**Six-axis robot arm with panel gripper**

**Who and why**
- Car-body shops and their cell builders order from our robot catalogue.
- They lift pressed panels out of racks by hand or with hoists, which is slow and dents panels.
- They want one floor-mounted six-axis arm, delivered with gripper and vision sensor.

**Work**
- Payload 60 kg including the gripper, centred 150 mm ahead of the tool face and 180 mm aside; another 35 kg of user equipment on the arm
- Reach to the wrist centre: at least 1,800 mm, in every direction round the base
- Speed: at least 90°/s on the three main axes, 200°/s on the wrist
- Repeatability ±0.1 mm
- Panels up to 10 kg, hollow toward the tool to a 5 m radius; a held panel stays held if power or air fails

**Fit**
- Wrist housings at most 220 mm wide over the last 300 mm before the tool face
- Gripper passes a 1,300 × 850 mm rack opening
- At most 750 kg with gripper
- Motor cables out of reach of racks and panels

**Interfaces**
- Tool face ISO 9409-1-100-6-M8
- Floor plate: three M24 anchors on a 728 mm circle, with 20 mm pins beside them
- Guidance sensor: four M8 on 150 × 60 mm, two 6 mm dowels 150 mm apart; 24 V, Ethernet
- Separate cabinet, three-phase 400 V, 15 kW; air at 6 bar

**Environment and safety**
- Oily dust and splashes, IP64
- Guarded cell; mechanical end stops on the three main axes; the arm holds its position without power

**Business**
- 1,500 a year
- Build cost at most €30,000 without cabinet

**Design reasoning**

**What the shoulder has to lift**

I start with the arm stretched out level, because that sizes almost everything. I set the second axis 350 mm out from the first and 815 mm up, the link at 850 mm and the forearm at 820 mm, with its centre line 45 mm below the elbow. The wrist centre then reaches 350 + 850 + 821 = 2,021 mm. That is 220 mm more than asked, so the elbow can stay bent at the back of a rack.

The payload's centre lies 320 mm beyond the wrist, or 1.99 m from the shoulder: 590 N × 1.99 m = 1,170 N m. I allow 140 kg for link, forearm and wrist with their centre near the elbow: 140 × 9.81 × 0.85 = 1,170 N m. The 35 kg of user equipment, taken at the elbow, adds 290 N m. A2 has to hold about 2,630 N m.

A spring balancer could carry half of that and allow the next smaller reducer, with a peak of 3,500 N m. But the inertia at full reach is about 420 kg m². The small unit would leave (3,500 − 1,300) / 420 = 5 rad/s², the larger one without a balancer (7,000 − 2,630) / 420 = 10 rad/s². The balancer also costs money and swings about behind the arm, so I leave it out.

**One arm on one side**

A fork round the forearm would support both sides. I put a single link arm on the right and ask whether its reducer can bear the twist. Forearm, wrist, payload and equipment, some 180 kg, hang about 185 mm beside the A2 reducer's middle: 330 N m, plus 106 N m from the payload's offset. Swinging the stretched arm at A1's peak torque adds about 4,000 N m. The reducer's own bearings take 5,000 N m, so strength doesn't call for a second arm.

The link is a hollow beam, 216 mm wide at its broad side and about 208 mm deep, with 16 mm walls. Its section modulus is near 480 cm³, so A2's peak torque gives 7,000 / 480 = 15 MPa, against about 60 MPa in fatigue for sand-cast A356-T6. Stiffness and weight decide, but the edges of window and bolt holes have still to be calculated. I choose cast A356 for link and forearm, since every 10 kg at the elbow costs A2 another 83 N m. The column and the slim wrist housing are ductile iron, where stiffness in little room matters more; the base, whose weight does no harm, is grey iron.

**Drives**

A1 to A3 get cycloidal reducers with built-in main bearings. They take shocks, have little play and need no separate pivots.

| Axis | Motor | Ratio | Rated / peak, N m | Speed |
|---|---|---|---|---|
| A1 | 4.5 kW | 141 | 2,400 / 5,500 | 128°/s |
| A2 | 4.5 kW | 171 | 3,500 / 7,000 | 102°/s |
| A3 | 3 kW | 141 | 1,500 / 3,500 | 128°/s |
| A4, A5 | 1 kW each | 81 and a 30:36 belt | 240 / 500 | 260, 245°/s |
| A6 | 1 kW | 61 | 120 / 280 | 322°/s |

A2 at 102°/s needs 102 × 171 / 6 = 2,910 rpm from a 3,500 rpm motor. When A2 lifts at its peak torque, weight and acceleration press on it with about 5,100 N, and A1 is tilted by 7,000 + 5,100 × 0.35 = 8,800 N m, against 11,000 allowed. A3 holds 670 N m of payload and about 180 N m of wrist.

At A5, and at A4 with the wrist bent, the payload's lever is √(320² + 180²) = 367 mm, so each holds 217 N m, and a little more for the wrist's own front end. At A6 it is 590 × 0.18 = 106 N m. That front end adds only about 7 N m, so all three fit, but with only about a tenth to spare, or less.

**Keeping the wrist slim**

The simple wrist carries its own motors. On the A5 axis, reducer and cover take 70 mm and a motor 145 mm: 215 mm before there is any housing. Three motors out there would also add 10 kg. So I stand them in a row behind the elbow and send the drive forward through three nested shafts: a 32 mm tube for A4, a tube of about 22 mm for A5 and a 10 mm shaft for A6. Mitre gears and one short belt turn the corners, and splines let the whole wrist slide in.

The A6 shaft is 900 mm long and turns at 3,270 rpm. Free between its end bearings, 849 mm apart, it would whirl at about 1,700 rpm. An acetal bush near mid-length, with 0.15 mm of play all round, halves the span and, once the shaft touches it, raises that to about 6,700 rpm; its wear is to be tested.

**Turning past a full circle and still stopping**

Reaching every direction takes a full 360°, and a fixed stop can't allow that. A1 turns ±185°. A pin under the column pushes a loose block along a channel in the base, 26.8° to either side, until the block meets a shoulder. At full reach the inertia is about 700 kg m², so a runaway at 128°/s brings ½ × 700 × 2.23² = 1,740 J. The block is a polyethylene core between steel plates. Crushed by 31 mm, it absorbs 1,800 J at a mean 58 kN, or 32 MPa on 45 × 40 mm. A motor still pushing at peak torque adds 5,500 × 0.031 / 0.214 = 800 J, so the core must grow or the torque be cut first. It comes out through a gate in the drum. A2 and A3 meet polyurethane buffers a degree past their ranges. Within half their length these take 900 J and 330 J, but motors still pushing at peak torque would alone add about 1,180 J and 580 J, so there too the torque must be cut first or the buffers grow.

**Cables**

The motor harness runs inside, except for short ends at the three main motors. There up to about 80 mm would lie open between casting and plug, where a rack or panel could tear it, so each of these motors has a plug cover of 1.5 mm steel sheet. It slides on along the motor until it overlaps the socket block by 12 mm, and two M5 screws hold it to the casting. It stands only 2 mm out beyond that block, so it clears the moving arm as the motor does. In the base 1,200 mm of it lie in a coil that winds and unwinds with A1. It then passes through a sleeve in each main reducer's carrier and along the hollow link. Catalogue reducers have no such sleeve, so these are built to order on catalogue frames, and their maker must confirm the ratings. The tool lines leave the forearm by sockets and run outside in a plugged conduit, which can be changed without opening the arm.

**Gripper**

Standard 30 mm aluminium profile, sawn and drilled, carries four bellows cups and two hooks. The cup stems are set 0 to 19 mm forward to follow the 5 m bow. The cups' lips enclose about 107 cm²; at −0.6 bar that is 640 N for a 98 N panel. Upright, on oily sheet with friction near 0.1, they carry only 64 N, so the hooks must take the panel by an edge. The ejector's suction valve is open without power, and a non-return valve keeps the vacuum without air.

**Making 1,500 a year**

Weldments of this size would need stress relief and much more machining. Sand castings put metal where it is wanted, and at this volume their patterns are soon paid for. They ask for draft, cores with firm prints and 4 mm of stock on the large machined faces. Flat covers are laser-cut, so they need no tools, and the plug covers are then folded; the two cable caps are deep and curved, so they are moulded in ABS. Pulleys, cartridges and flanges are turned. Motors, reducers, gears, bearings and belts are bought.

Each main pinion sits on its motor's shaft, so carrier pilot, bearing seat and motor spigot are ground in line. On the main carriers, gear cover and tool flange a close pilot already centres the joint, so the dowel enters a radial slot. Adapter and tool plate keep round holes, which must be placed within their spigots' play.

**Assembly and service**

The A1 reducer and trailing stop go into the base, then the column is lowered on. The link arm follows with both its reducers, then the forearm with its wrist drive built on the bench, then the wrist as one unit. The harness is drawn in before the covers close, and renewed as one piece. Oil plugs for A2 and A3 lie under the caps.

**Check against the brief**

- Payload and 35 kg on the arm: met by holding torque; castings and wrist bearings to be tested. Lifting at full speed draws on short-time ratings: A4 needs 217 × 4.54 = 985 W before losses from a 1 kW motor, and A2 at full reach 4.7 kW from 4.5 kW. Their heating over a work cycle must be calculated.
- Reach: met, 2,021 mm, through 370°.
- Speed: met, 102°/s on the slowest main axis and 245°/s on the slowest wrist axis.
- Repeatability: to be tested.
- Panel weight and bow: to be tested. All cups share one vacuum, so one open cup loses the "panel held" signal and at least half the grip; the buyer must confirm that panels cover all four and suit the hooks.
- Holding a panel without power: to be tested. Without air: missed, since it lasts only as long as the cups seal, and the panel can then drop on whoever goes in to restore the air. Before release the frame needs spring-closed clamps that stay shut when air or power fails and still pass the rack opening. Their spring force, their stroke and their grip on the panel's edge have still to be worked out, and the model doesn't yet have them.
- Wrist width: met, 188 mm over covers and gauge. The conduit bows out beyond that.
- Rack opening: met, 1,156 × 749 mm over frame and cups.
- Mass: about 680 kg by estimate, to be weighed.
- Motor cables: met, inside the castings and, at the three main motors, behind the plug covers, which leave gaps of up to 10 mm at their feet. The tool conduit can still catch, and bends tightly near the ends of A4's range, so A4's travel with it must be limited.
- Tool face, floor plate and sensor pattern: met, to the given sizes; 24 V and Ethernet reach the sensor.
- Supply: 400 V and air at 6 bar met; power to be tested, since the motors' ratings alone add up to 15 kW before losses, and the cabinet must limit their total.
- IP64: to be tested; gaskets, O-rings and sealant close the joints.
- End stops: fitted on A1 to A3, energies to be tested; all three fall short while their motors push at peak torque.
- Holding without power: a spring brake in every motor, to be tested.
- Cost: not costed, so the €30,000 stays open until parts are quoted. Sand castings, catalogue reducer frames, two motors alike at A1 and A2, three alike in the wrist drive, and standard profile serve it.

The harness wears first at A3, where the link leaves a bend radius of only about 28 mm instead of the usual 48. That keeps the elbow slim but stays open: a bending test through A3's range must first show how soon the harness has to be renewed, and whether the elbow needs a deeper cap.

design.py (build123d, millimetres) builds the pieces and their assembly, and ends with product, the parts list, where each made piece names the folder of its shop programs. Its other words: bodies: what moves as one, the first standing still; joins: how the copies of a body hold; joints: a tree, each at 0 in the pose drawn; couples: gears, screws, belts and cables; followers: pushed along until they touch; order: each copy with the way it comes from, and how far; show: about six seconds of the product at work; stands: false if it is held, hung or bolted down; mounted: what a wall, door or bench holds; pushed: stays until it is moved on; yearly: how many are made in a year; spec: the ratings, loads, sizes and flows of such a product; drives: what moves each axis; tools: tool points with their payload; harnesses: wires and cables with their ends, holds and runs, cut to length. Part 1 of 5:

FILE: design.py
"""Six-axis industrial robot arm, 60 kg, with a frame gripper and a vision sensor."""
import math
from collections import namedtuple
from functools import cache, partial

from build123d import *


# A feature along an axis is placed by the two other coordinates: "z": (x, y), "y": (x, z), "x": (y, z).
# It starts at "face" and goes in the direction "way". A row of holes with "thread" is tapped so deep; "frame" sets a row aslant, and "point" is its drill's angle.
Holes = namedtuple("Holes", "axis face way spots d depth thread sink ream frame point", defaults=(0, None, False, Location(), 140))
Seat = namedtuple("Seat", "axis face way at d depth lead", defaults=(0.8,))
DowelSlot = namedtuple("DowelSlot", "axis face way at d depth angle")  # it points at the pilot or dowel that locates the piece, so that its own dowel only clocks
PITCH = {3: 0.5, 4: 0.7, 5: 0.8, 6: 1, 8: 1.25, 10: 1.5, 12: 1.75, 14: 2, 16: 1.5, 20: 2.5}
TAP_DRILL = {3: 2.5, 4: 3.3, 5: 4.2, 6: 5, 8: 6.8, 10: 8.5, 12: 10.2, 14: 12, 16: 14.5, 20: 17.5}
CLEAR = {3: 3.4, 4: 4.5, 5: 5.5, 6: 6.6, 8: 9, 10: 11, 12: 13.5, 14: 15.5}
CAP_HEAD = {3: (5.5, 2.5), 4: (7, 3), 5: (8.5, 4), 6: (10, 5), 8: (13, 6), 10: (16, 8), 12: (18, 10), 14: (21, 12)}  # ISO 4762: head, key
COUNTERSINK = {5: 11.2, 8: 18}  # ISO 10642
O = (0, 0)


def polar(r, angle, at=O):
    return at[0] + r * math.cos(math.radians(angle)), at[1] + r * math.sin(math.radians(angle))


def circle_of(r, count, start=0, at=O, step=None):
    return [polar(r, start + k * (step or 360 / count), at) for k in range(count)]


def grid_of(du, dv, at=O):
    return [(at[0] + i * du / 2, at[1] + j * dv / 2) for i, j in ((-1, -1), (1, -1), (1, 1), (-1, 1))]


def oblong(u0, u1, v0, v1, r=0):
    return [(u0, v0, r), (u1, v0, r), (u1, v1, r), (u0, v1, r)]


def turned_by(outline, angle, at=O):
    return [(*polar(math.hypot(p[0], p[1]), math.degrees(math.atan2(p[1], p[0])) + angle, at), *p[2:]) for p in outline]


def swung(angle, at=O):
    """A frame on a level axis: x along the radius at that angle, z along the tangent."""
    return Pos(at[0], 0, at[1]) * Rot(0, -angle, 0)


# ---- Axes
SHOULDER = (350, 815)  # A2 from A1: out, up
LINK = 850
ELBOW = (LINK, 0)
OFFSET = -45  # the A4 line lies below A3
A4_LINE = (0, OFFSET)
FOREARM = 820
HAND = 170
POSE = {"A1": 78, "A2": -50, "A3": 136, "A4": 0, "A5": -90, "A6": -2}
LIMITS = {"A1": (-185, 185), "A2": (-135, 35), "A3": (-120, 158), "A4": (-350, 350), "A5": (-119, 119), "A6": (-350, 350)}
STOCK = 4  # on the machined faces of the large castings
DRAFT = 1.5
PLAY = 0.04  # off the diameter of a spigot
PILOT = 0.02  # off the spigots (h6) that centre a motor or a drive shaft on its reducer; their bores are H6, ground in line as they are beyond the boring head
MILLED = 0.12  # on the milled bores over 100 for the reducers' cases, on which no mesh depends
TIGHT = 0.012  # on the diameter of a pressed shaft (k5), off that of a pressed seat (N7)
SNUG = 0.004  # off the seat (K6) of a bearing whose inner ring is pressed
DOWEL_PLAY, DOWEL_TRAVEL = 0.03, 2  # a slot is so much wider (E8) and longer than its dowel

# ---- Main reducers and motors, along z from their mounting faces
# The reducers are built to the robot maker's order on catalogue frames: one post of the carrier is bored for the harness.
Reducer = namedtuple("Reducer", "flange thick gap pilot body carrier length ring ring_m bolts bolt_m spread sleeve sleeve_d shaft seal bearing torque tilt kg")
HEAVY = Reducer(325, 25, 10, 282, 274, 240, 140, 152, 10, 103, 12, (-24.5, -12.5, 12.5, 24.5), 73, 42, 45, 62, (68, 12), 4900, 11000, 57)  # A1
LARGE = Reducer(280, 25, 10, 235, 222, 190, 120, 129, 10, 82, 14, (-24, 0, 24), 65, 38, 45, 62, (68, 12), 3500, 5000, 36)  # A2
MEDIUM = Reducer(238, 22, 8, 200, 194, 165, 100, 109, 8, 71, 12, (-24, 0, 24), 56, 34, 35, 50, (55, 10), 1600, 3500, 21)  # A3
UNITS = {"A1": HEAVY, "A2": LARGE, "A3": MEDIUM}
RING_BOLTS, PILOT_DEPTH, DRAW_GRIP, POSTS = 16, 5, 50, (0, 120, 240)
CARRIER_PIN = (8, 11.5)  # the dowel's hole in a carrier, and its slot in the casting: across, deep
Motor = namedtuple("Motor", "frame corner waist length cap spigot pcd screw shaft reach key flange box plugs")
MOTOR_220 = Motor(220, 135, 106, 180, 26, 180, 235, 12, 32, 58, 10, 18, 40, 22)
MOTOR_160 = Motor(160, 98, 94, 140, 22, 130, 165, 10, 24, 50, 8, 14, 34, 16)
MOTOR_80 = Motor(80, 52, 48, 120, 25, 70, 90, 5, 14, 35, 5, 8, 29, 11)
SPIGOT = 2.5
FACE_CORD, FACE_LAND, FACE_GROOVE = 3, 3, (4, 2.3)  # an O-ring round the input's bearing keeps the oil from a carrier's bolt holes and cable sleeve
SLEEVE_ANGLE = {"A1": -90, "A2": -110, "A3": -45}  # the cable sleeve in each carrier
INPUT_ROOM, MAIN_BEARING = 2, (16, 4)  # round the input's shank; the bearing's section, and how deep it lies in the carrier
FILLER_R, FILLER_Z, OIL_PORTS = 74, 478, (180, -44)  # A1 is filled from above; the filler and the drain of A2 and A3, from the cable sleeve


def ring_spots(unit, at=O):
    return circle_of(unit.ring, RING_BOLTS, 180 / RING_BOLTS, at)


def carrier_spots(unit, sleeve_angle=0, at=O):
    return [polar(unit.bolts, sleeve_angle + post + side, at) for post in POSTS for side in unit.spread if post or side]


def carrier_pins(unit):
    return Holes("z", 0, -1, [polar(unit.sleeve, post) for post in POSTS[1:]], *CARRIER_PIN, ream=True)


def motor_spots(motor, at=O, start=45):
    return circle_of(motor.pcd / 2, 4, start, at)


COVER_GAP, COVER_FOOT = (0.6, 1.5), (15, 16.6)  # a plug cover's way off the motor's socket block and off its flange; its feet: wide, deep


def plug_cover_room(m):
    """Inside the cover of a main motor's plugs, with x toward them: half its width, its front, and where its feet begin."""
    return m.frame * 0.29 + COVER_GAP[0], m.frame / 2 + m.box + COVER_GAP[0], m.frame / 2 + COVER_GAP[1]


def plug_cover_spots(m):
    side, _, flange = plug_cover_room(m)
    return [(flange + COVER_FOOT[0] / 2, way * (side + COVER_FOOT[1] - 7)) for way in (-1, 1)]


# ---- End stops and zeroing
# Each stop is met a degree past the range. A2's buffer takes 900 J and A3's 330 J within half its length; A1's core takes 1800 J in 31 mm. They are renewed after a crash.
Stop = namedtuple("Stop", "r y d length stud half")  # the buffer's axis: radius and level; its size; its middle from that of the link arm's dog, in degrees
A2_STOP, A3_STOP, OVERRUN, STUD = Stop(178, -155, 60, 60, 10, 39), Stop(152, -135, 50, 40, 8, 19), 1, 20
LUG_STOCK = 3
GAUGE_PIN, GAUGE_GAP, GAUGE_SUNK = 43.5, 0.5, 22  # the sprung pin of A1 to A3: its length, how far it stands off the next link, how deep it sits in a lug
Track = namedtuple("Track", "r levels middle half")  # the milled band of a rim that passes such a pin: its radius, its sides, its middle and half its angle


def buffer_hole(stop, angle, way, at):
    return Holes("z", way * stop.length / 2, way, [(stop.r, stop.y)], stop.stud, STUD + 6, STUD + 2.5, frame=swung(angle, at))


def dog_outline(inner, outer, half, gap):
    """A sector whose two faces stand `gap` short of the radii `half` degrees to each side."""
    first, second = (turned_by([(r, -way * gap, 4) for r in (inner, outer)[::-way]], way * half) for way in (-1, 1))
    return [*first, (outer + 4, 0, 60), *second, (inner + 4, 0, 60)]


def gauge_and_mark(axis, rim, at):
    """The seat of a long zeroing gauge, and the cone that its pin drops into, on the rim of the next link."""
    return Holes(axis, rim - GAUGE_GAP - GAUGE_PIN - GAUGE_SUNK, 1, [at], 8, 62, 32, point=118), Holes(axis, rim - 1, 1, [at], 6, 1.5, point=118)


# ---- Base: z up, the front foot toward +x
DRUM_R, DRUM_TOP, DRUM_WALL = (287, 279), 402, 20
DECK = (344, 379)  # underside, top
A1_SEAT, A1_SEAT_D = 375, HEAVY.flange + 6
FOOT_R, FOOT_HALF, FOOT_WAIST, FOOT_EDGE, FOOT_ROOT = 396, 72, 310, 24, 46
FOOT_PAD, FOOT_PAD_Z = oblong(302, 430, -60, 60, 10), 22
FEET = (0, 120, 240)
ANCHOR_HOLES = [Seat("z", 0, 1, at, 26, FOOT_PAD_Z + 1, 0) for at in circle_of(364, 3)]  # for M24
ANCHOR_PINS = Holes("z", 0, 1, circle_of(372, 3, 6.5), 20, FOOT_PAD_Z + 3, ream=True)
BASE_RECESS = Seat("z", 0, 1, O, 574, 8)
BASE_COVER_HOLES = Holes("z", BASE_RECESS.depth, 1, circle_of(278, 6), 5, 16, 12)
A1_BORE = Seat("z", A1_SEAT, -1, O, HEAVY.pilot + MILLED, 42)
A1_RING_HOLES = Holes("z", A1_SEAT, -1, ring_spots(HEAVY), 10, 29, 24)
DECK_HOLES = Holes("z", DECK[1], -1, circle_of(179, 4, -6, step=64), 8, 48, 46)  # for the fixture, then plugged
# The trailing stop slides in a channel; the column's pin runs in a narrower track, between the two shoulders at each end
STOP_ANGLE, STOP_AT, CHANNEL_R, CHANNEL_Z = -90, 203.5, (168, 250), 364
TRACK_R, TRACK_W, TRACK_Z = 214, 42, 373
STOP_PIN, PIN_TIGHT = (40, 50, 30), 0.07  # across, sunk, standing out; H7/u6
STOP_CORE, STOP_PLATE = (45, 80, 40), 15.88
STOP_HALF = STOP_CORE[1] / 2 + STOP_PLATE
STOP_TRAVEL = LIMITS["A1"][1] + OVERRUN - 180 + math.degrees(math.asin((STOP_HALF + STOP_PIN[0] / 2) / TRACK_R))
STOP_PLATE_OUTLINE = oblong(-39.5, 39.5, 0, STOP_CORE[2], 2)
STOP_HOLES = [Holes("y", way * -STOP_CORE[1] / 2, way, [(-13, 20), (13, 20)], 5, 20, 16) for way in (1, -1)]
SHOULDERS = [(163, STOP_HALF - STOCK, 4), (262, STOP_HALF - STOCK), (238, 116), (130, 116, 6)]
CHANNEL_END = oblong(156, 252, STOP_HALF - 20, STOP_HALF, 8)
GATE_X, GATE_HALF, GATE_EAR = 266, 58, (82, 8)  # the stop is drawn out through the drum's rim
GATE_WAY = [(u, way * v, r) for way in (-1, 1) for u, v, r in ((232, GATE_HALF, 8), (GATE_X, GATE_HALF, 9), (GATE_X, 100, 8), (296, 100, 8))[::-way]]
GATE_HOLES = Holes("x", GATE_X, -1, [(y, 383) for y in (-74, 74)], 6, 15, 12, frame=Rot(0, 0, STOP_ANGLE))
BOX_X, BOX_Y, BOX_Z, BOX_WALL = (-278, -8), (288, 368), (187, 323), 5
BOX = oblong(*BOX_X, *BOX_Z, 9)
BOX_PAD = oblong(-124, -14, 194, 316, 12)
BOX_ENTRY = Seat("y", BOX_Y[0], -1, (-68, 255), HEAVY.sleeve_d, 48)
BOX_HOLES = Holes("y", BOX_Y[0], -1, grid_of(70, 84, BOX_ENTRY.at), 6, 16, 12)
BOX_FLOOR = BOX_Y[0] + 8
BOX_MIDDLE, BOX_HALF = (sum(BOX_X) / 2, sum(BOX_Z) / 2), ((BOX_X[1] - BOX_X[0]) / 2, (BOX_Z[1] - BOX_Z[0]) / 2)
LID_SIDES = [(90 * k, BOX_HALF[k % 2], BOX_HALF[1 - k % 2], (-60, 0, 60) if k % 2 else (0,)) for k in range(4)]  # each side's angle, its distance, half its length, and its screws between the corners
LID_CORNERS = grid_of(2 * BOX_HALF[0] - 18, 2 * BOX_HALF[1] - 18, BOX_MIDDLE)
LID_HOLES = Holes("y", BOX_Y[1], -1, LID_CORNERS + [p for angle, out, _, screws in LID_SIDES for p in turned_by([(out - 5.5, v) for v in screws], angle, BOX_MIDDLE)], 4, 10.5, 9)
BOARD, BOARD_AT, BOARD_MOUNT, STANDOFF = (138, 108), (-188, 255), (128, 98), 6
BOARD_HOLES = Holes("y", BOX_Y[0], 1, grid_of(*BOARD_MOUNT, BOARD_AT), 3, 12, 10)
BOARD_OUTLINE, BOARD_T = [(*p, 3) for p in grid_of(*BOARD)], 1.6
RESOLVER_PLUGS = {f"A{k + 1}": (43 - 30 * (k // 2), 47 * (-1) ** k) for k in range(6)}
RESOLVER_PINS, DATA_PINS = ("EXC", "EXCLO", "SIN", "SINLO", "COS", "COSLO", "TEMP", "GND"), ("+24V", "GND", "TX_P", "TX_N", "RX_P", "RX_N")
SOCKET_Y = 338
MOTOR_SOCKET_AT, MOTOR_SOCKET_CUT = (SOCKET_Y, 255), (34, 86)  # heavy-duty connector, size 16 B
MOTOR_SOCKET_HOLES = Holes("x", BOX_X[0], 1, grid_of(32, 103, MOTOR_SOCKET_AT), 4, 12, 9)
DATA_HOLE = Holes("z", BOX_Z[1], -1, [(-232, SOCKET_Y)], 16, 15, 11)
TOOL_HOLES = Holes("z", BOX_Z[0], 1, [(x, SOCKET_Y) for x in (-38, -68, -98)], 16, 15, 11)
SHEET, GASKET, GASKET_GAP = 3.04, 1.5, 1.2
HATCH_X, HATCH_AT, HATCH_D, HATCH_PAD = -288, (0, 255), 120, 160  # a hand's way to the A1 oil plug and the harness
HATCH_SPOTS = circle_of(70, 6)
HATCH_HOLES = Holes("x", HATCH_X, 1, turned_by(HATCH_SPOTS, 0, HATCH_AT), 5, 15, 11)
ZERO_NOTCH = 1.5  # in the drum's faced rim, for the A1 gauge
EARTH_BLOCK, EARTH_AT, EARTH_FEET = (54, 14, 12), (BOX_ENTRY.at[0], 300), [(-21, 0), (21, 0)]  # all earth wires meet here
EARTH_WAYS = [(6 * k, v) for k in range(-2, 3) for v in (-3.5, 3.5)]
BASE_EARTH = Holes("y", BOX_Y[0], -1, turned_by(EARTH_FEET, 0, EARTH_AT), 5, 16, 13)  # the block's two screws bond it to box and base
CELL_EARTH, CELL_EARTH_LUG = Holes("x", HATCH_X, 1, [(0, 160)], 8, 32, 28), oblong(-14, 14, 146, 195, 12)  # outside, under the hatch, for the cell's bonding conductor
# The harness crosses A1 in a coil round the axis, which winds and unwinds like a clock spring on a greased glide sheet. One bracket turns with the carrier,
# the other keeps the way down from the box at the wall, and a clip on the floor starts the coil
COIL, COIL_FOOT, GLIDE_D, GLIDE_T = 1200, 24, 530, 2  # the coil's free length; from a clip's ring to its screw; the glide sheet
COIL_BRACKET, COIL_BEND, COIL_SCREW_Z = (42, 40, 127), 3.5, 115  # foot, width, leg; inner radius
COIL_BRACKET_SPOTS = [(-30, -11), (-30, 11)]
COIL_TURNING, COIL_WALL, COIL_START = (85, POSTS[1]), (250, 159), (230, 140)  # radius and angle
COIL_HOLES = Holes("z", -HEAVY.length, 1, turned_by(COIL_BRACKET_SPOTS, COIL_TURNING[1], polar(*COIL_TURNING)), 6, 16, 12)
COIL_SCREWS = Holes("z", BASE_RECESS.depth, 1, turned_by(COIL_BRACKET_SPOTS, COIL_WALL[1], polar(*COIL_WALL)) + [polar(COIL_START[0] + COIL_FOOT, COIL_START[1])], 6, 0)
BOX_EARTH = BASE_EARTH._replace(way=1, d=CLEAR[5], depth=13, thread=0)
SCREEN_GAP, SCREEN_T = 14, 1.52  # an earthed sheet between the board and the motor wires, notched for the plugs and for the bend of those wires
SCREEN = [BOARD_OUTLINE[0], (-58, -BOARD[1] / 2, 2), (-58, -27, 3), (-31, -27, 3), (-31, -40, 3), (57, -40, 3), (57, -BOARD[1] / 2, 2), BOARD_OUTLINE[1],
          (BOARD[0] / 2, -24, 2), (53, -18, 5), (53, 18, 5), (BOARD[0] / 2, 24, 2), BOARD_OUTLINE[2], (57, BOARD[1] / 2, 2), (57, 40, 3), (-31, 40, 3), (-31, BOARD[1] / 2, 2), BOARD_OUTLINE[3]]
BOX_BOSSES = BOX_HOLES.spots + BOARD_HOLES.spots + BOX_EARTH.spots

# ---- Column: z up, the shoulder toward +x
PLATE_R, PLATE_Z, PLATE_RIM, PLATE_STEP, PLATE_TOP = 353, 405, 428, 332, 443
TURRET_R, TURRET_WALL = 190, 15
TURRET_EDGE = [(-220, 585), (-130, 590), (220, 830)]  # x, z
A1_FACE, A1_PAD_D = PLATE_Z + PILOT_DEPTH, 490
A1_FLOOR, A1_DECK, A1_MOTOR_Z = 444, 498, 520
CHEEK = [(140, 430), (252, 430), (515, 700, 70), (515, 980, 160), (275, 980, 100), (184, 915, 40), (140, 790, 80)]
CHEEK_ROOM = [(204, 446, 8), (244, 446, 12), (497, 708, 55), (497, 962, 142), (281, 962, 84), (204, 905, 20)]
CHEEK_Y, CHEEK_ROOM_Y = (-122, 10), (-92, -8)
A2_PAD_Y, A2_PAD_D, A2_MOTOR_Y = -130, 236, 14
A2_FACE = A2_PAD_Y + PILOT_DEPTH
A2_MOTOR_PAD_D = 304  # under the motor and the feet of its plug cover
COLUMN_WINDOW, WINDOW_D, WINDOW_PAD = (280, 598), 92, 136
WINDOW_SPOTS = circle_of(57, 4, 45)
COLUMN_COVER_HOLES = Holes("y", A2_MOTOR_Y, -1, turned_by(WINDOW_SPOTS, 0, COLUMN_WINDOW), 5, 15, 11)
PIN_SEAT = Seat("z", PLATE_Z, 1, (0, TRACK_R), *STOP_PIN[:2])
PIN_BOSS, REAR_PAD, RIM_LUG = oblong(-36, 36, 420, 464, 12), oblong(-232, -120, 420, 470, 6), oblong(-312, -270, 416, 445.5, 4)
A1_GAUGE, A1_GAUGE_Z = Holes("z", PLATE_Z, 1, [(-269, 0)], 8, 50, 46), DRUM_TOP + GAUGE_GAP + GAUGE_PIN
PLATE_HOLES = Holes("z", PLATE_Z, 1, circle_of(318, 2, 63), 8, 42, 38)  # for the fixture
LIFTING_HOLES = Holes("z", PLATE_Z, 1, grid_of(350, 450), 20, 45, 39)  # four eyebolts DIN 580 M20, 860 kg each at 45 degrees, lift the folded robot
LIFTING_SEATS = Holes("z", PLATE_TOP, -1, LIFTING_HOLES.spots, 42, 6)
FILLER_HOLE = Holes("z", A1_FACE, 1, [(0, FILLER_R)], 16, 42, 38, (24, 1.5))
FILLER_WAY = Holes("y", TURRET_R + 1, -1, [(0, FILLER_Z)], 16.5, 24)
COLUMN_EARTH = Holes("y", CHEEK_ROOM_Y[0] + 6, -1, [(300, 582)], 5, 15, 12)  # behind the window
EARTH_SEAT = Holes("y", COLUMN_EARTH.face + 3, -1, COLUMN_EARTH.spots, 25, 3)
A2_LUG_ANGLES = {-1: -LIMITS["A2"][1] - OVERRUN - A2_STOP.half, 1: -LIMITS["A2"][0] + OVERRUN + A2_STOP.half}
A2_LUG_R, A2_LUG_T, A2_LUG_Y = (150, 198), 48, (-124, -180)  # the buffers' lugs
A2_BUFFERS = [buffer_hole(A2_STOP, angle, way, SHOULDER) for way, angle in A2_LUG_ANGLES.items()]
A2_TRACK, A2_GAUGE_Y = Track(139, (-155, -175), 180, 128), -170  # on the link arm's rim
A2_GAUGE = gauge_and_mark("z", SHOULDER[1] - A2_TRACK.r, (SHOULDER[0], A2_GAUGE_Y))[0]
Mount = namedtuple("Mount", "pilot bearing seal shaft bolts pin sleeve spigot screws leads cover")


def mount(unit, motor, axis, at, face, wall, motor_face, sleeve_angle, box_angle):
    """What a casting needs to stand between a carrier and its motor."""
    leads = [polar(side * motor.plugs, box_angle + 90, polar((motor.frame + motor.box) / 2, box_angle, at)) for side in (-1, 1)]
    bearing = Seat(axis, face, 1, at, unit.bearing[0] - SNUG, unit.bearing[1] + 0.1, 0.5)  # the carrier closes this seat
    seal = Seat(axis, face + bearing.depth, 1, at, unit.seal, 10)
    post = sleeve_angle + POSTS[1]
    return Mount(Seat(axis, face - PILOT_DEPTH, 1, at, unit.carrier, PILOT_DEPTH), bearing, seal, Seat(axis, seal.face + seal.depth, 1, at, unit.shaft + 6, wall + 2 - bearing.depth - seal.depth, 0),
                 Holes(axis, face, 1, carrier_spots(unit, sleeve_angle, at), unit.bolt_m, 28, 24), DowelSlot(axis, face, 1, polar(unit.sleeve, post, at), *CARRIER_PIN, post),
                 Seat(axis, face, 1, polar(unit.sleeve, sleeve_angle, at), unit.sleeve_d + 2, wall + 2, 0), Seat(axis, motor_face, -1, at, motor.spigot, 24),
                 Holes(axis, motor_face, -1, motor_spots(motor, at, box_angle + 45), motor.screw, 30, 26), Holes(axis, motor_face, -1, leads, 16, 26),
                 Holes(axis, motor_face, -1, turned_by(plug_cover_spots(motor), box_angle, at), 5, 13, 10))


A1_MOUNT = mount(HEAVY, MOTOR_220, "z", O, A1_FACE, A1_FLOOR - A1_FACE, A1_MOTOR_Z, SLEEVE_ANGLE["A1"], 180)
A2_MOUNT = mount(LARGE, MOTOR_220, "y", SHOULDER, A2_FACE, CHEEK_ROOM_Y[0] - A2_FACE, A2_MOTOR_Y, SLEEVE_ANGLE["A2"], 180)

# ---- Link arm: x from A2 to A3
LINK_PARTING, LINK_BACK, LINK_CREST, LINK_WALL = -204, -192, -400, 16
LINK_FACES = (A2_FACE - LARGE.gap - LARGE.thick, -185)  # under the two reducers
CAP_FACES, CAP_PADS = (-350, -325), (117, 102)
LINK_ROOT, LINK_TOP = (136, 108, 119), (116, 70, 104)  # shoulder radius, half the beam, elbow radius: at the parting, at the crest
LINK_CREST_X = (195, 655)
LINK_GATE = LINK + 120  # a flat where the gate was
LINK_ENDS = list(zip((O, ELBOW), (LARGE, MEDIUM), LINK_FACES, CAP_FACES))
LINK_BORES = [Seat("y", face, -1, at, unit.pilot + MILLED, depth) for (at, unit, face, _), depth in zip(LINK_ENDS, (24, 42))]
LINK_RING_HOLES = [Holes("y", face, -1, ring_spots(unit, at), unit.ring_m, 29, 24) for at, unit, face, _ in LINK_ENDS]
CAP_BORES = [Seat("y", cap, 1, at, d, 24) for (at, _, _, cap), d in zip(LINK_ENDS, (190, 164))]
CAP_SCREWS = [circle_of(102, 4, 22.5), circle_of(90, 4, 45)]
CAP_HOLES = [Holes("y", cap, 1, [(at[0] + u, v) for u, v in spots], 4, 14, 11) for (at, _, _, cap), spots in zip(LINK_ENDS, CAP_SCREWS)]
LOAD_HOLES = Holes("y", LINK_CREST, 1, grid_of(404, 40, (425, 0)), 10, 23, 18)  # for a supplementary load
END_HOLE = Holes("x", LINK + 117, -1, [(-248, 0)], 10, 14, 10)
A2_DOG, A2_DOG_Y = dog_outline(150, 203, A2_STOP.half, A2_STOP.length / 2 - 1.3), -128  # its draft brings the faces to size at the buffers' level
A2_DOG_FOOT = dog_outline(128, 165, A2_STOP.half, A2_STOP.length / 2 + 3)
STUB, STUB_X, STUB_FOOT = (30, 110), 570, LINK_BACK + 2  # what is left of a stub that the vise held
A3_DOG = turned_by(dog_outline(130, 180, A3_STOP.half, A3_STOP.length / 2 - LUG_STOCK - 2), 180, ELBOW)  # carries the two buffers of A3
A3_DOG_Y, A3_DOG_FOOT = (-164, -110), oblong(LINK - 184, LINK - 127, -96, 96, 12)
A3_DOG_ANGLES = {way: 180 - way * A3_STOP.half for way in (-1, 1)}
A3_BUFFERS = [buffer_hole(A3_STOP, angle, way, ELBOW) for way, angle in A3_DOG_ANGLES.items()]
A3_BOSS_R, A3_GAUGE_Y = 118, -152
A3_TRACK = Track(115.5, (-160, -147), 180 + sum(LIMITS["A3"]) / 2, 150)  # on the forearm's boss
A2_MARK = gauge_and_mark("x", -A2_TRACK.r, (A2_GAUGE_Y, 0))[1]  # over its gauge when the link arm is upright
A3_GAUGE = gauge_and_mark("x", LINK - A3_TRACK.r, (A3_GAUGE_Y, 0))[0]
LINK_WINDOW = oblong(235, 435, -48, 48, 30)
LINK_COVER = oblong(213, 457, -70, 70, 45)
LINK_COVER_Y = -188
LINK_COVER_HOLES = Holes("y", LINK_COVER_Y, -1, [(x, z) for x in (260, 335, 410) for z in (-59, 59)], 5, 15, 11)
CLIP_D, CLIP_HOLE = 25, Holes("y", -232, -1, [(335, 21)], 6, 20, 16)  # on a bar across the window
LINK_EARTH = CLIP_HOLE._replace(spots=[(CLIP_HOLE.spots[0][0], -34)], d=5)

# ---- Forearm: x from A3 toward the wrist
A3_FACE = LINK_FACES[1] + MEDIUM.thick + MEDIUM.gap
A3_BOSS_Y, A3_WALL_Y, A3_MOTOR_Y = A3_FACE - PILOT_DEPTH, -122, 62
A3_MOUNT = mount(MEDIUM, MOTOR_160, "y", O, A3_FACE, A3_WALL_Y - A3_FACE, A3_MOTOR_Y, SLEEVE_ANGLE["A3"], -45)
A3_FREE = (360 - LIMITS["A3"][1] + LIMITS["A3"][0]) / 2 - OVERRUN  # half the angle that the link arm never enters
A3_LUG = turned_by(dog_outline(100, 178, A3_FREE - A3_STOP.half, A3_STOP.length / 2 - 2.8), sum(LIMITS["A3"]) / 2)  # drafted like the A2 dog
A3_MARK = gauge_and_mark("z", -A3_TRACK.r, (0, A3_GAUGE_Y))[1]  # opposite its gauge when the forearm is square to the link arm
ARM_EAR = turned_by(oblong(80, 168, -20, 20, 19), 40)
ARM_REAR, ARM_FRONT, ARM_WALL, ARM_COLLAR = -170, 478, 10, 150
# x, y0, y1, z0, z1, corner radius
ARM_ROWS = [(ARM_REAR - 6, -82, 58, -197, 112, 16), (-110, -82, 58, -197, 112, 16), (-40, -82, 58, -180, 112, 16), (40, -82, 58, -156, 110, 18),
            (105, -82, 60, -146, 92, 28), (155, -81, 70, -137, 56, 48), (230, -80, 79, -127, 37, 66), (350, -76, 76, -121, 31, 68), (470, -71, 71, -116, 26, 66)]
A4_PILOT, A5_PILOT = 118, 112
A4_BORE = Seat("x", ARM_FRONT, -1, A4_LINE, A4_PILOT, 30)
A4_RING_HOLES = Holes("x", ARM_FRONT, -1, circle_of(67, 12, 15, A4_LINE), 6, 18, 14)
SIDE_HOLES = [Holes("y", face, way, [(-125, 70), (-125, -150), (112, -80)], 8, 21, 18) for face, way in ((-82, 1), (62, -1))]  # for the fixture, then plugged
DRESS_Y, DRESS_Z = 77, -66  # the tool lines end in three sockets, and their conduit is clipped ahead of these
DRESS_HOLES = Holes("y", DRESS_Y, -1, [(x, DRESS_Z) for x in (270, 300, 330)], 16, 26, 21)
DRESS_CLIP_HOLE = Holes("y", DRESS_Y, -1, [(435, DRESS_Z)], 6, 24, 16)
DRESS_PAD = oblong(250, 448, DRESS_Z - 17, DRESS_Z + 17, 16)
ARM_WINDOW, ARM_COVER, ARM_COVER_PAD = (oblong(135 - k, 225 + k, OFFSET - 32 - k, OFFSET + 32 + k, 24 + k) for k in (0, 18, 21))  # a hand's way to the tool lines
ARM_COVER_HOLES = Holes("y", DRESS_Y, -1, grid_of(56, 82, (180, OFFSET)) + circle_of(54, 2, at=(180, OFFSET)), 5, 15, 12)
ARM_EARTH = Holes("x", ARM_REAR, 1, [(-61, -86)], 5, 15, 12)
HOOD = [(ARM_REAR + 8, -192), (ARM_REAR + 8, 88), (-214, 88, 20), (-398, -45, 26), (-208, -226, 12)]
HOOD_ROOM = [(ARM_REAR + 60, -187), (ARM_REAR + 60, 83), (-212, 83, 15), (-390, -45, 21), (-207, -220, 8), (ARM_REAR + 4, -187)]
HOOD_Y, HOOD_WALL, HOOD_LIP = (-82, 50), 5, 12
HOOD_HOLES = Holes("x", ARM_REAR, 1, [(y, z) for z in (100, -183) for y in (-58, 28)], 6, 19, 15)

# ---- Wrist drive unit, in the forearm
PLATE_X, PLATE_Y, MOTOR_STEP, SPACER = (-85, -70), (-69, 43), 82.5, 45
MOTOR_AT = {"A4": (0, OFFSET + MOTOR_STEP), "A5": (0, OFFSET - MOTOR_STEP), "A6": A4_LINE}
MOTOR_PLATE = [(PLATE_Y[0], -171, 8), (PLATE_Y[1], -171, 6), (PLATE_Y[1], 81, 6), (13, 81, 8), (13, 98, 8), (-36, 98, 8), (-46, 86, 8), (PLATE_Y[0], 86, 8),
               (PLATE_Y[0], 12, 6), (-43, 12, 8), (-43, -102, 8), (PLATE_Y[0], -102, 6)]  # notched for the motors' leads
PLATE_LEDGES = [oblong(-34, 11, 81, 108, 4), oblong(-78, -46, 62, 85, 4), oblong(-78, -46, -169, -134, 4)]  # cast in the forearm, 24 deep
LEDGE_FACES = [oblong(-39, 16, 72, 100, 8), oblong(-71, -38, 54, 89, 8), oblong(-71, -38, -173, -126, 8)]
PLATE_SCREWS = Holes("x", PLATE_X[1], 1, [(1, 90), (-57, 75), (-57, -160)], 8, 21, 17.5)  # reached from behind, beside the motors
PLATE_PINS = Holes("x", PLATE_X[1], 1, [(-24, 90), (-57, -143)], 6, 10, ream=True, point=118)  # set the plate on the A4 line
PLATE_RECESS = Seat("x", PLATE_X[0], 1, A4_LINE, MOTOR_80.spigot, 3, 0.5)
SLIDE, SLIDING_NUT = 3, (12, 14, 6)  # the outer motors slide 2 in and 1 out to tension their belts; their screws draw on steel blocks: wide, long, thick
SLIDE_AT = [(0, OFFSET + way * (MOTOR_STEP - 0.5)) for way in (1, -1)]
SLIDE_SPOTS = [p for at in SLIDE_AT for p in motor_spots(MOTOR_80, at)]
NUT_POCKETS = [[(*p, 2.5) for p in grid_of(SLIDING_NUT[0] + 0.4, SLIDING_NUT[1] + SLIDE + 0.4, at)] for at in SLIDE_SPOTS]
PLATE_BORES = [Seat("x", PLATE_X[0] + 3, 1, at, 37 if axis == "A6" else 58, 12.5, 0) for axis, at in MOTOR_AT.items()]  # the outer motors come out with their pulleys on
PLATE_MOTOR_HOLES = Holes("x", PLATE_X[0], 1, motor_spots(MOTOR_80, A4_LINE), 5, 19, 17)
# Each driven pulley runs between two bearings, shut in by the floors of their seats: A5 between plate and middle bridge, A4 between that and the front bridge.
PLATE_SEAT = Seat("x", PLATE_X[1], -1, A4_LINE, 42 - SNUG, 7, 0.5)
MIDDLE_X, BRIDGE_X, BRIDGE_GAP, BRIDGE = (-55.5, -38.5), (-24, -15), 64, oblong(-42, 42, OFFSET - 30, OFFSET + 30, 4)
BRIDGE_HOLES = Holes("x", PLATE_X[1], -1, grid_of(74, 36, A4_LINE), 4, 19, 17)
BRIDGE_PINS = Holes("x", PLATE_X[1], -1, [(-37, OFFSET), (37, OFFSET)], 4, 7, ream=True)
BRIDGE_SEAT = Seat("x", BRIDGE_X[0], 1, A4_LINE, 52 - SNUG, 7.2, 0.5)
MIDDLE_SEATS = [BRIDGE_SEAT._replace(face=MIDDLE_X[0], d=PLATE_SEAT.d), PLATE_SEAT._replace(face=MIDDLE_X[1], d=BRIDGE_SEAT.d)]
BELT_PITCH, BELT_LAND, BELT_BACK, BELT_W, PULLEY_W = 5, 0.57, 1.17, 9, 11  # HTD 5M
TEETH_MOTOR, TEETH_ARM, TEETH_HEAD, GROOVE = 30, 36, 30, (3.3, 2.2)
A5_TEETH_X, A4_TEETH_X = -67, -38
PARALLEL_KEY_B = 3  # width
PARALLEL_KEY_H = 3  # height
PARALLEL_KEY_L = 10  # length over the round ends
PARALLEL_KEY_CHAMFER = 0.2  # chamfer of the long edges
KEY, KEY_SEAT, KEY_WAY = (PARALLEL_KEY_B, PARALLEL_KEY_L), 1.8, 1.4  # DIN 6885 A 3 x 3 x 10; only in hubs that are pressed on as well
SPLINE, SPLINE_ANGLE, SPLINE_PLAY, SPLINE_LEAD = 0.5, 25, 0.03, 1.2  # module, pressure angle (the steepest hob's), backlash and lead-in of the sliding ends of the three drive shafts
RUN_OUT = (6.5, 1.2)  # the groove behind a spline, for the hob: wide, deep

# ---- Wrist: x along A4, y along A5, from the wrist centre
A4_FLANGE, A4_CARRIER = (150, 20), (100, -38, 24)  # about the forearm's front face
COLLAR_X, COLLAR_D = ARM_FRONT + 21 - FOREARM, 120
COLLAR_SEAT = Seat("x", COLLAR_X, 1, O, A4_CARRIER[0], 3, 0.5)
COLLAR_BEARING = Seat("x", COLLAR_X + 3, 1, O, 44 - SNUG, 12.1, 0.5)  # keeps the A5 tube from whirling
COLLAR_HOLES = Holes("x", COLLAR_X + 3, 1, circle_of(37, 6, 30), 8, 20, 15)
NECK_ROWS = [(-305, -49, 49, -49, 49, 46), (-200, -50, 50, -50, 50, 47), (-135, -51, 51, -51, 51, 47), (-108, -47, 47, -46, 46, 40), (-68, -34, 34, -30, 30, 18), (-20, -33, 33, -27, 27, 12)]
NECK_CORE = [(0, -370), (19, -370), (19, -300), (41, -280, 16), (41, -135, 30), (14, -72, 20), (14, -34), (22, -30), (22, 95), (0, 95)]
CASE_R, CASE_Y = 49, (-36, 38)
CASE_CHAMFER = (44, 6, 151)  # both rims of the gear case, where the fork's corners pass: from this radius, so deep, so far round each way
CASE_BORES = [Seat("x", 41, -1, O, 52, 80, 0.5), Seat("x", -39, -1, O, 32 - SNUG, 7, 0.5), Seat("y", CASE_Y[1], -1, O, 52, 24, 0.5), Seat("y", CASE_Y[0], 1, O, 36, 22, 0.5)]
A5_SPOTS = [polar(37, post + side) for post in POSTS for side in (-13, 13)]
A5_HOLES = Holes("y", CASE_Y[1], -1, turned_by(A5_SPOTS, 180), 8, 17, 14)
TRUNNION_HOLES = Holes("y", CASE_Y[0], 1, circle_of(23.5, 4, 45), 5, 12, 9)
CASE_PLUGS = [Holes("z", -way * CASE_R, way, [O], 8, 26, 14) for way in (1, -1)]  # filler and drain of the gear room
MODULE, MITRE_LARGE, MITRE_SMALL = 2, (24, 8, 20, 38), (16, 6, 10 - TIGHT, 25)  # teeth, face, bore, apex to hub

# ---- Swing head: x along A6
NEAR_CHEEK, FAR_CHEEK, CHEEK_R = (-49, -37), (40, 70), (54, 68)
BRIDGE_BACK, CROSS_X, CROSS_R, NOSE_X, NOSE_R, FORK_R = 53, 80, 37, 114, 52, 9
CHEEK_BORES = [Seat("y", NEAR_CHEEK[0], 1, O, 78 - SNUG, 10, 0.5), Seat("y", NEAR_CHEEK[0] + 10, 1, O, 73, 3, 0), Seat("y", NEAR_CHEEK[0] + 4, 1, (CROSS_X, 0), 36, 42, 0.5)]
A5_BORES = [Seat("y", FAR_CHEEK[1], -1, O, A5_PILOT + MILLED, 25), Seat("y", FAR_CHEEK[1] - 25, -1, O, 96, 7, 0)]
A5_FLANGE, A5_SPIGOT, A5_CARRIER, A5_RING = 18, (103, 10), (94, 100), 62  # the reducer's flange lies on the far cheek; its spigot centres the cover; its carrier: across, outer face
A5_RING_HOLES = Holes("y", FAR_CHEEK[1], -1, circle_of(A5_RING, 12, 15), 5, 21, 18)
A5_PIN = Holes("y", FAR_CHEEK[1], -1, [(-A5_RING, 0)], 4, 7.5, ream=True)  # one dowel clocks the reducer to the head, another the cover to the reducer
NOSE_BORES = [Seat("x", NOSE_X, -1, O, 72, 8, 0.5), Seat("x", NOSE_X - 8, -1, O, 38, 24, 0)]
A6_RING_HOLES = Holes("x", NOSE_X, -1, circle_of(42, 8, 22.5), 5, 15, 12)
SLEEVE_RECESS = Seat("y", NEAR_CHEEK[0], 1, (CROSS_X, 0), 58.6, 4, 0)
SLEEVE_HOLES = Holes("y", NEAR_CHEEK[0] + SLEEVE_RECESS.depth, 1, circle_of(24, 3, -90, (CROSS_X, 0), 90), 4, 13, 10)
BELT_COVER_HOLES, BELT_COVER_BOSSES = Holes("y", NEAR_CHEEK[0], 1, [(68, 33.5), *circle_of(46, 2, 135, step=90), (68, -33.5)], 4, 11, 9), (78, 135, 225, -78)
NOSE_PLUGS = [Holes("z", -way * NOSE_R, way, [(99, 0)], 8, 36, 18) for way in (1, -1)]  # filler and drain of the gear room
IDLER, IDLER_AT, THROW, IDLER_RING, ECCENTRIC = (17, 35, 10), (40, 20.1), 1.5, (21, 5.5), (18, 5)  # a bearing on an eccentric tensions the belt; the ring under it: across, high; the hexagon on top: flats, high
IDLER_HOLE = Holes("y", NEAR_CHEEK[0], 1, [(IDLER_AT[0] + THROW, IDLER_AT[1])], 4, 17, 15)
BELT_COVER, BELT_COVER_GRIP, GEAR_COVER, GEAR_COVER_T, RIM_STOCK = 28, 18, 20, 6, 2.5
A5_BUFFER, A5_BUFFERS = (15, 13), [Holes("z", -way * 40, way, [(82, 0)], 4, 15, 12) for way in (1, -1)]
A6_CASE, A6_CARRIER, FLANGE_X = (96, 28), 70, 152
# Tool flange: ISO 9409-1-100-6-M8
FLANGE_D, FLANGE_SEAT = 125, Seat("x", HAND, -1, O, 63, 6, 0.5)
FLANGE_HOLES = Holes("x", HAND, -1, circle_of(50, 6), 8, 24, 21)
FLANGE_PIN = Holes("x", HAND, -1, [(0, 50)], 8, 11, ream=True)
FLANGE_BOLTS = Holes("x", HAND - 6, -1, circle_of(25, 8, 22.5), CLEAR[6], 13, sink=(11, 6.5))
FLANGE_DOWEL = Holes("x", FLANGE_BOLTS.face, -1, [(28, 0)], 4, 14, ream=True)  # clocks the flange to the carrier and its zero mark
FLANGE_SLOT = DowelSlot("x", FLANGE_DOWEL.face, -1, FLANGE_DOWEL.spots[0], FLANGE_DOWEL.d, FLANGE_DOWEL.face - FLANGE_X + 0.5, 0)

# ---- Gripper: x along A6, the rails along y
PROFILE, SLOT, SLOT_LIP, SLOT_DEPTH, PROFILE_BORE, PROFILE_CAP = 30, 8, 2.2, 9, 6.8, 3
RAIL_X, RAIL_Z, RAIL_HALF, LOW_RAIL_Y = 340, (176, -14, -96, -381), 562, (-578, 376)
UPRIGHT_Y, UPRIGHT_Z = 360, (-408, 289)
RAIL_BACK, RAIL_HOLE, TONGUE = RAIL_X - PROFILE / 2, 6.4, SLOT - 0.1
TOOL_PLATE, TOOL_PLATE_T = oblong(-82, 82, RAIL_Z[2] - PROFILE / 2, 63, 10), 12.7
ADAPTER_END, ADAPTER_NECK, ADAPTER_FLANGE = RAIL_BACK - TOOL_PLATE_T, 84, 12
TOOL_PLATE_HOLES = Holes("x", ADAPTER_END, -1, [polar(50, a) for a in (30, 150, 210, 330)], 8, 18, 15)  # in the adapter
TOOL_PLATE_PIN = Holes("x", ADAPTER_END, -1, [(0, -50)], 6, 8, ream=True)
TOOL_PLATE_SPOTS = [(y, z) for y in (-71, 71) for z in RAIL_Z[1:3]]
CUP_BLOCK, HOOK_BLOCK = (55, 45, 42, 25, 16), (50, 25, 34, 21, 10)  # long, wide, high, rail to bore, bore
HOLDERS = [(0, 80, 1), (3, -555, -1), (3, -115, -1), (3, 320, -1)]  # rail, y, above or below it
HOOKS = [(0, -250, 1), (0, 500, 1)]
STEM, HOOK_ROD, HOOK_TAB, HOOK_TAB_T = (-50, 62), (-40, 150), oblong(-15, 15, -9, 47, 4), 6.35
CUP_H, CUP_STROKE = 46, 10  # the bellows tilt, and give so far until the panel lies on their inner supports
PANEL_BOW = 5000  # the stems are set to a panel that is hollow toward the tool, with its crown at the middle cup
SAGS = [(y - HOLDERS[2][1]) ** 2 / (2 * PANEL_BOW) for _, y, _ in HOLDERS]
STEM_SETTINGS = [round(max(SAGS) - sag) for sag in SAGS]
SENSOR_X, SENSOR_Y, SENSOR_H, SENSOR_STEP = (326, 441), (-343, -33), 60, 87
BRACKET_Z, BRACKET_T = RAIL_Z[1] + PROFILE / 2, 6.35
SENSOR_AT = (SENSOR_X[0] + 45, sum(SENSOR_Y) / 2)
SENSOR_HOLES = Holes("z", BRACKET_Z + BRACKET_T, 1, grid_of(60, 150, SENSOR_AT), 8, 11, 8)  # the sensor's own pattern
SENSOR_PINS = Holes("z", BRACKET_Z + BRACKET_T, 1, [(SENSOR_AT[0], SENSOR_AT[1] + y) for y in (-75, 75)], 6, 9, ream=True)
BRACKET_SPOTS = [(RAIL_X, SENSOR_Y[0] - 12), (RAIL_X, SENSOR_Y[1] + 12)]
EJECTOR_AT, EJECTOR = (190, RAIL_Z[1]), (110, 28, 30)  # behind the second rail
BUNDLE = {"A1": 31, "A2": CLIP_D, "A3": CLIP_D, "tool": 12, "conduit": 18}  # the harness across each joint
GROMMETS = {"Power grommet": (10, 17), "Resolver grommet": (5.6, 17.5)}  # bore and free size: each grips its motor lead
BUSH, TOOL_CLIP_FOOT, CLIP_POST, POST_HOLE = 16, 17.5, 25, Holes("z", ADAPTER_NECK / 2, -1, [(250, 0)], 6, 23, 20)
ARM_CLIP_SCREW = Holes("y", DRESS_Y + GASKET_GAP, -1, [(165, OFFSET + 5)], 6, 0)  # a clip on the forearm's cover holds the tool lines off the shafts
NECK_CLIP_HOLE = Holes("y", 58, -1, [(-170, 0)], 6, 22, 16)  # holds the conduit between A4 and A5
CLIP_T, SERRATED_T, WASHER_M4, WASHER_M6, IDLER_WASHER = 2.2, 0.6, 0.8, 3, 1.25
SHOULDER_CAP, ELBOW_CAP, CAP_WALL = (118, 50, 68, 20), (100, 66, 62, 42, 28), 3  # radius, height, recess, its depth; radius, height, half the top, half the recess, its depth


# ---- Features
def plane_of(axis, level=0, at=O):
    u, v = at
    return {"z": Plane((u, v, level), (1, 0, 0), (0, 0, 1)), "y": Plane((u, level, v), (1, 0, 0), (0, -1, 0)), "x": Plane((level, u, v), (0, 1, 0), (1, 0, 0))}[axis]


def along(axis, way=1):
    return Vector(*(way * (axis == name) for name in "xyz"))


def spot(axis, level, at=O, way=1, turn=0):
    """A place whose z points along the axis, and whose x lies at the angle turn in the axis's plane."""
    plane = plane_of(axis, level, at)
    u, v = polar(1, turn)
    return Plane(plane.origin, plane.x_dir * u + plane.y_dir * v, along(axis, way)).location

def drawn(outline, plane=Plane.XY):
    """The sketch of a polygon; a third number rounds that corner."""
    with BuildSketch(plane) as sketch:
        corners = [p[:2] for p in outline]
        area = sum(a[0] * b[1] - a[1] * b[0] for a, b in zip(corners, corners[1:] + corners[:1]))
        Polygon(*corners[::1 if area > 0 else -1], align=None)
        for u, v, *r in outline:
            if r and r[0]:
                fillet(sketch.vertices().sort_by_distance((u, v, 0))[0], r[0])
    return sketch.sketch


def prism(outline, axis, start, end, mode=Mode.ADD, taper=0):
    face = drawn(outline, plane_of(axis, start)).face()
    way = along(axis, 1 if end > start else -1)
    return extrude(face if face.normal_at().dot(way) > 0 else -face, abs(end - start), taper=taper, mode=mode)


def spun(profile, axis="z", at=O, mode=Mode.ADD):
    """Revolves (radius, level) points about the axis."""
    plane = plane_of(axis, 0, at)
    seam = (plane.x_dir * 0.6 + plane.y_dir * 0.8)
    return revolve(drawn(profile, Plane(plane.origin, seam, seam.cross(along(axis)))), Axis(plane.origin, along(axis)), mode=mode)


def disc(d, axis, start, end, at=O, mode=Mode.ADD, taper=0):
    return spun([(0, start), (d / 2, start), (d / 2 - abs(end - start) * math.tan(math.radians(taper)), end), (0, end)], axis, at, mode)


def hollow(d, axis, start, end, at=O):
    return disc(d, axis, start, end, at, Mode.SUBTRACT)


def bore(*seats):
    """Bores with a lead-in chamfer."""
    for s in seats:
        r, floor = s.d / 2, s.face + s.way * s.depth
        mouth = [(r + s.lead, s.face), (r, s.face + s.way * s.lead)] if s.lead else [(r, s.face)]
        spun([(0, s.face), *mouth, (r, floor), (0, floor)], s.axis, s.at, Mode.SUBTRACT)


def dowel_slot(s):
    with BuildSketch(plane_of(s.axis, s.face, s.at)) as slot:
        SlotOverall(s.d + DOWEL_TRAVEL, s.d + DOWEL_PLAY, rotation=s.angle)
    extrude(slot.sketch, s.depth, dir=along(s.axis, s.way), mode=Mode.SUBTRACT)


def spot_face(row):
    for at in row.spots:
        hollow(row.d, row.axis, row.face, row.face + row.way * row.depth, at)


def drill_size(row):
    return TAP_DRILL[row.d] if row.thread else round(row.d - (0.2 if row.d < 13 else 0.5), 1) if row.ream else row.d


def drill(*rows):
    """Drilled, tapped, reamed and counterbored holes, each with its drill point."""
    for row in rows:
        r, full = drill_size(row) / 2, row.thread or row.depth - (1 if row.point == 140 else 0.05)
        wide = [(row.d / 2, 0), (row.d / 2, full), (r, full)] if row.thread or row.ream else [(r, 0)]
        if row.sink:
            wide = [(row.sink[0] / 2, 0), (row.sink[0] / 2, row.sink[1]), (wide[0][0], row.sink[1]), *wide[1:]]
        with BuildPart(mode=Mode.PRIVATE) as bit:
            spun([(0, 0), *wide, (r, row.depth), (0, row.depth + r / math.tan(math.radians(row.point / 2)))])
        add([row.frame * spot(row.axis, row.face, p, row.way) * bit.part for p in row.spots], mode=Mode.SUBTRACT)


def section(x, y0, y1, z0, z1, r):
    """A rounded outline across x that leans in by the draft on both sides of y = 0."""
    near, far = (abs(y) * math.tan(math.radians(DRAFT)) for y in (y0, y1))
    return drawn([(0, z0), (y1, z0 + far, r), (y1, z1 - far, r), (0, z1), (y0, z1 - near, r), (y0, z0 + near, r)], plane_of("x", x))


def evenly(rows, count):
    """Rows at even steps, on curves that pass through the given ones without overshoot."""
    rates = [[(v - u) / (b[0] - a[0]) for u, v in zip(a, b)] for a, b in zip(rows, rows[1:])]
    slopes = [rates[0], *([2 * p * q / (p + q) if p * q > 0 else 0 for p, q in zip(a, b)] for a, b in zip(rates, rates[1:])), rates[-1]]
    for i in range(count):
        x = rows[0][0] + (rows[-1][0] - rows[0][0]) * i / (count - 1)
        k = max(j for j in range(len(rows) - 1) if rows[j][0] <= x)
        h = rows[k + 1][0] - rows[k][0]
        t = (x - rows[k][0]) / h
        yield [(1 + 2 * t) * (1 - t) ** 2 * a + t * (1 - t) ** 2 * h * p + t * t * (3 - 2 * t) * b + t * t * (t - 1) * h * q for a, b, p, q in zip(rows[k], rows[k + 1], slopes[k], slopes[k + 1])]


def flowing(rows, count=18, mode=Mode.ADD):
    return loft([section(*row) for row in evenly(rows, count)], mode=mode)


def roof(axis, level, way, pull, draft=DRAFT):
    """Trims at a level, leaning in by the draft on both sides of the parting."""
    across = next(k for k in "xyz" if k not in (axis, pull))
    eaves = level - way * 400 * math.tan(math.radians(draft))
    points = [(level, 0), (eaves, 400), (level + way * 30, 400), (level + way * 30, -400), (eaves, -400)]
    prism([p[::1 if axis < pull else -1] for p in points], across, -400, 400, Mode.SUBTRACT)


def edges_at(part, axis, level):
    return [e for e in part.edges() if all(abs(e.position_at(t).dot(along(axis)) - level) < 1e-3 for t in (0, 0.3, 0.7))]


def pillow(outline, axis, start, end, edge, parting=0, taper=DRAFT):
    """An outline drawn out both ways from the parting, with draft and rounded edges."""
    with BuildPart(mode=Mode.PRIVATE) as body:
        for level, r in zip((start, end), edge):
            prism(outline, axis, parting, level, taper=taper)
            if r:
                fillet(edges_at(body, axis, level), r)
    return body.part


# ---- The castings' outsides, with their machining stock
def at_channel_end(outline, way):
    return turned_by([(u, way * v, *r) for u, v, *r in outline], STOP_ANGLE + way * STOP_TRAVEL)


@cache
def base_skin():
    with BuildPart() as base:
        foot = [p for a in FEET for p in turned_by([(FOOT_R, -FOOT_HALF, 35), (FOOT_R, FOOT_HALF, 35), (*polar(FOOT_WAIST, 60), 300)], a)]
        prism(foot, "z", -STOCK, FOOT_ROOT + 5, taper=3)
        spun([(0, -STOCK), (FOOT_R + 30, -STOCK), (FOOT_R + 30, FOOT_EDGE), (DRUM_R[1], FOOT_ROOT), (0, FOOT_ROOT)], mode=Mode.INTERSECT)
        rim = DRUM_R[1] - DRUM_WALL
        spun([(0, 20), (DRUM_R[0] + 12, 20), (DRUM_R[0] + 12, FOOT_ROOT - 5), (DRUM_R[0], FOOT_ROOT + 1, 10), (DRUM_R[1], DRUM_TOP + STOCK, 3), (rim, DRUM_TOP + STOCK, 3), (rim - 2, DECK[1], 6), (0, DECK[1])])
        prism(BOX_PAD, "y", 235, BOX_Y[0] + STOCK)
        disc(HATCH_PAD, "x", -250, HATCH_X - STOCK, HATCH_AT)
        prism(CELL_EARTH_LUG, "x", -250, HATCH_X - STOCK)
        for way in (-1, 1):
            prism(at_channel_end(SHOULDERS, way), "z", DECK[1] - 1, DRUM_TOP - 3, taper=3)
        for a in FEET:
            prism(turned_by(FOOT_PAD, a), "z", FOOT_ROOT, FOOT_PAD_Z, Mode.SUBTRACT, 5)
    return base.part


@cache
def column_skin():
    with BuildPart() as column:
        disc(2 * TURRET_R, "z", PLATE_RIM, TURRET_EDGE[-1][1])
        for side in (-1, 1):  # the turret's edge climbs toward the cheek
            extrude(drawn([*TURRET_EDGE, (220, 900), (-220, 900)], plane_of("y")), 220, dir=(0, side, -0.04), mode=Mode.SUBTRACT)
        with BuildPart():  # the round plate
            spun([(0, PLATE_Z), (PLATE_R, PLATE_Z), (PLATE_R, PLATE_RIM, 5), (PLATE_STEP + 3, PLATE_RIM + 1, 3), (PLATE_STEP, PLATE_TOP - 7, 3), (PLATE_STEP - 20, PLATE_TOP + 1), (0, PLATE_TOP + 1)])
            roof("z", PLATE_Z + 0.5, -1, "y", 1.1)
            roof("z", PLATE_TOP, 1, "y", 1.1)
        spun([(0, PLATE_RIM), (TURRET_R + 26, PLATE_RIM + 8), (TURRET_R + 2, PLATE_TOP + 1, 14), (TURRET_R - 2, PLATE_TOP + 25), (0, PLATE_TOP + 25)])
        with BuildPart():  # the pad on the A1 carrier, which also keeps the trailing stop in its channel
            disc(A1_PAD_D, "z", PLATE_Z - 8, PLATE_Z + 10)
            roof("z", PLATE_Z - 5.9, -1, "y", 1.05)
        add(pillow(CHEEK, "y", *CHEEK_Y, (14, 6), taper=2))
        disc(A2_PAD_D, "y", CHEEK_Y[0] + 5, A2_PAD_Y - STOCK, SHOULDER, taper=10)
        for way, angle in A2_LUG_ANGLES.items():
            face = A2_STOP.length / 2
            prism(turned_by(oblong(*A2_LUG_R, way * (face - LUG_STOCK - 2), way * (face + A2_LUG_T), 5), angle, SHOULDER), "y", CHEEK_Y[0] + 22, A2_LUG_Y[1], taper=DRAFT)
        prism(PIN_BOSS, "y", 150, TRACK_R + 38, taper=1.2)
        add(pillow(REAR_PAD, "y", -108, 108, (3, 3), taper=1.2))
        add(pillow(RIM_LUG, "y", -168, 168, (0, 0), taper=1.1))
        spun([(0, PLATE_RIM), (40, PLATE_RIM), (40, PLATE_RIM + 8), (14, A1_GAUGE_Z), (0, A1_GAUGE_Z)], "z", A1_GAUGE.spots[0])
        disc(A2_MOTOR_PAD_D, "y", 0, A2_MOTOR_Y + STOCK - 1.5, SHOULDER, taper=5)
        disc(WINDOW_PAD, "y", 0, A2_MOTOR_Y + STOCK, COLUMN_WINDOW, taper=5)
        prism(turned_by(oblong(-52, 52, -15, 15, 14), 68, (250, 530)), "y", CHEEK_Y[0] + 10, CHEEK_Y[0] - 20, taper=8)  # rib under the shoulder
    return column.part


def link_outline(level, inset=0):
    """The link arm seen along its axes: two round heads that blend into the beam."""
    t = (level - LINK_PARTING) / (LINK_CREST - LINK_PARTING)
    shoulder, half, elbow = (a + (b - a) * max(t, 0) - inset for a, b in zip(LINK_ROOT, LINK_TOP))
    blend = 220 + inset
    rise = [math.degrees(math.asin((half + blend) / (r + blend))) for r in (shoulder, elbow)]
    a, d = polar(shoulder, rise[0]), polar(elbow, 180 - rise[1], ELBOW)
    b, c = (polar(shoulder + blend, rise[0])[0], half), (polar(elbow + blend, 180 - rise[1], ELBOW)[0], half)
    with BuildSketch(plane_of("y", level)) as sketch:
        with BuildLine():
            RadiusArc(a, b, -blend)
            Line(b, c)
            RadiusArc(c, d, -blend)
            mirror(about=Plane.XZ)
            ThreePointArc(a, (-shoulder, 0), (a[0], -a[1]))
            ThreePointArc(d, (LINK + elbow, 0), (d[0], -d[1]))
        make_face()
    return sketch.sketch


def link_body(inset, back, edge):
    crest, low, high = LINK_CREST + inset, CAP_FACES[0] + 4 + inset, CAP_FACES[1] + 4 + inset
    with BuildPart() as body:
        loft([link_outline(back, inset), link_outline(LINK_CREST - 5, inset)], ruled=True)
        prism([(-200, low), (120 + inset / 3, low, 20), (LINK_CREST_X[0] + inset / 3, crest, 40), (LINK_CREST_X[1] - inset / 3, crest, 90), (LINK - 104 - inset / 3, high, 20),
               (LINK + 200, high), (LINK + 200, -450), (-200, -450)], "z", -200, 200, Mode.SUBTRACT)
        top = [f for f in body.faces() if f.normal_at().Y < -0.5]
        fillet([e for f in top for e in f.edges() if sum(any(e.is_same(k) for k in g.edges()) for g in top) == 1], edge)
    return body.part


@cache
def link_skin():
    with BuildPart() as link:
        add(link_body(0, LINK_PARTING, 12))
        loft([link_outline(LINK_PARTING), link_outline(LINK_BACK, 5)], ruled=True)
        for (at, unit, face, cap), cap_r in zip(LINK_ENDS, CAP_PADS):
            r = unit.flange / 2 + 1
            spun([(0, face + STOCK), (r, face + STOCK), (r + 3, LINK_PARTING), (r - 22, LINK_PARTING - 40), (0, LINK_PARTING - 40)], "y", at)
            disc(2 * cap_r, "y", cap + 10, cap - STOCK, at, taper=3)
        prism(oblong(LINK + 100, LINK_GATE + 2, -16, 16, 1), "y", LINK_PARTING, LINK_FACES[1] + 3, taper=5)
        prism(LINK_COVER, "y", LINK_BACK - 4, LINK_COVER_Y + STOCK, taper=5)
        prism([(*p, 4) for p in grid_of(*STUB, (STUB_X, 0))], "y", STUB_FOOT, LINK_BACK - 4, taper=-5)
        for outline, top in ((A2_DOG, A2_DOG_Y), (A2_DOG_FOOT, LINK_FACES[0] - 1), (A3_DOG, A3_DOG_Y[1]), (A3_DOG_FOOT, A3_DOG_Y[0] - 4)):
            prism(outline, "y", LINK_PARTING, top, taper=DRAFT)
    return link.part
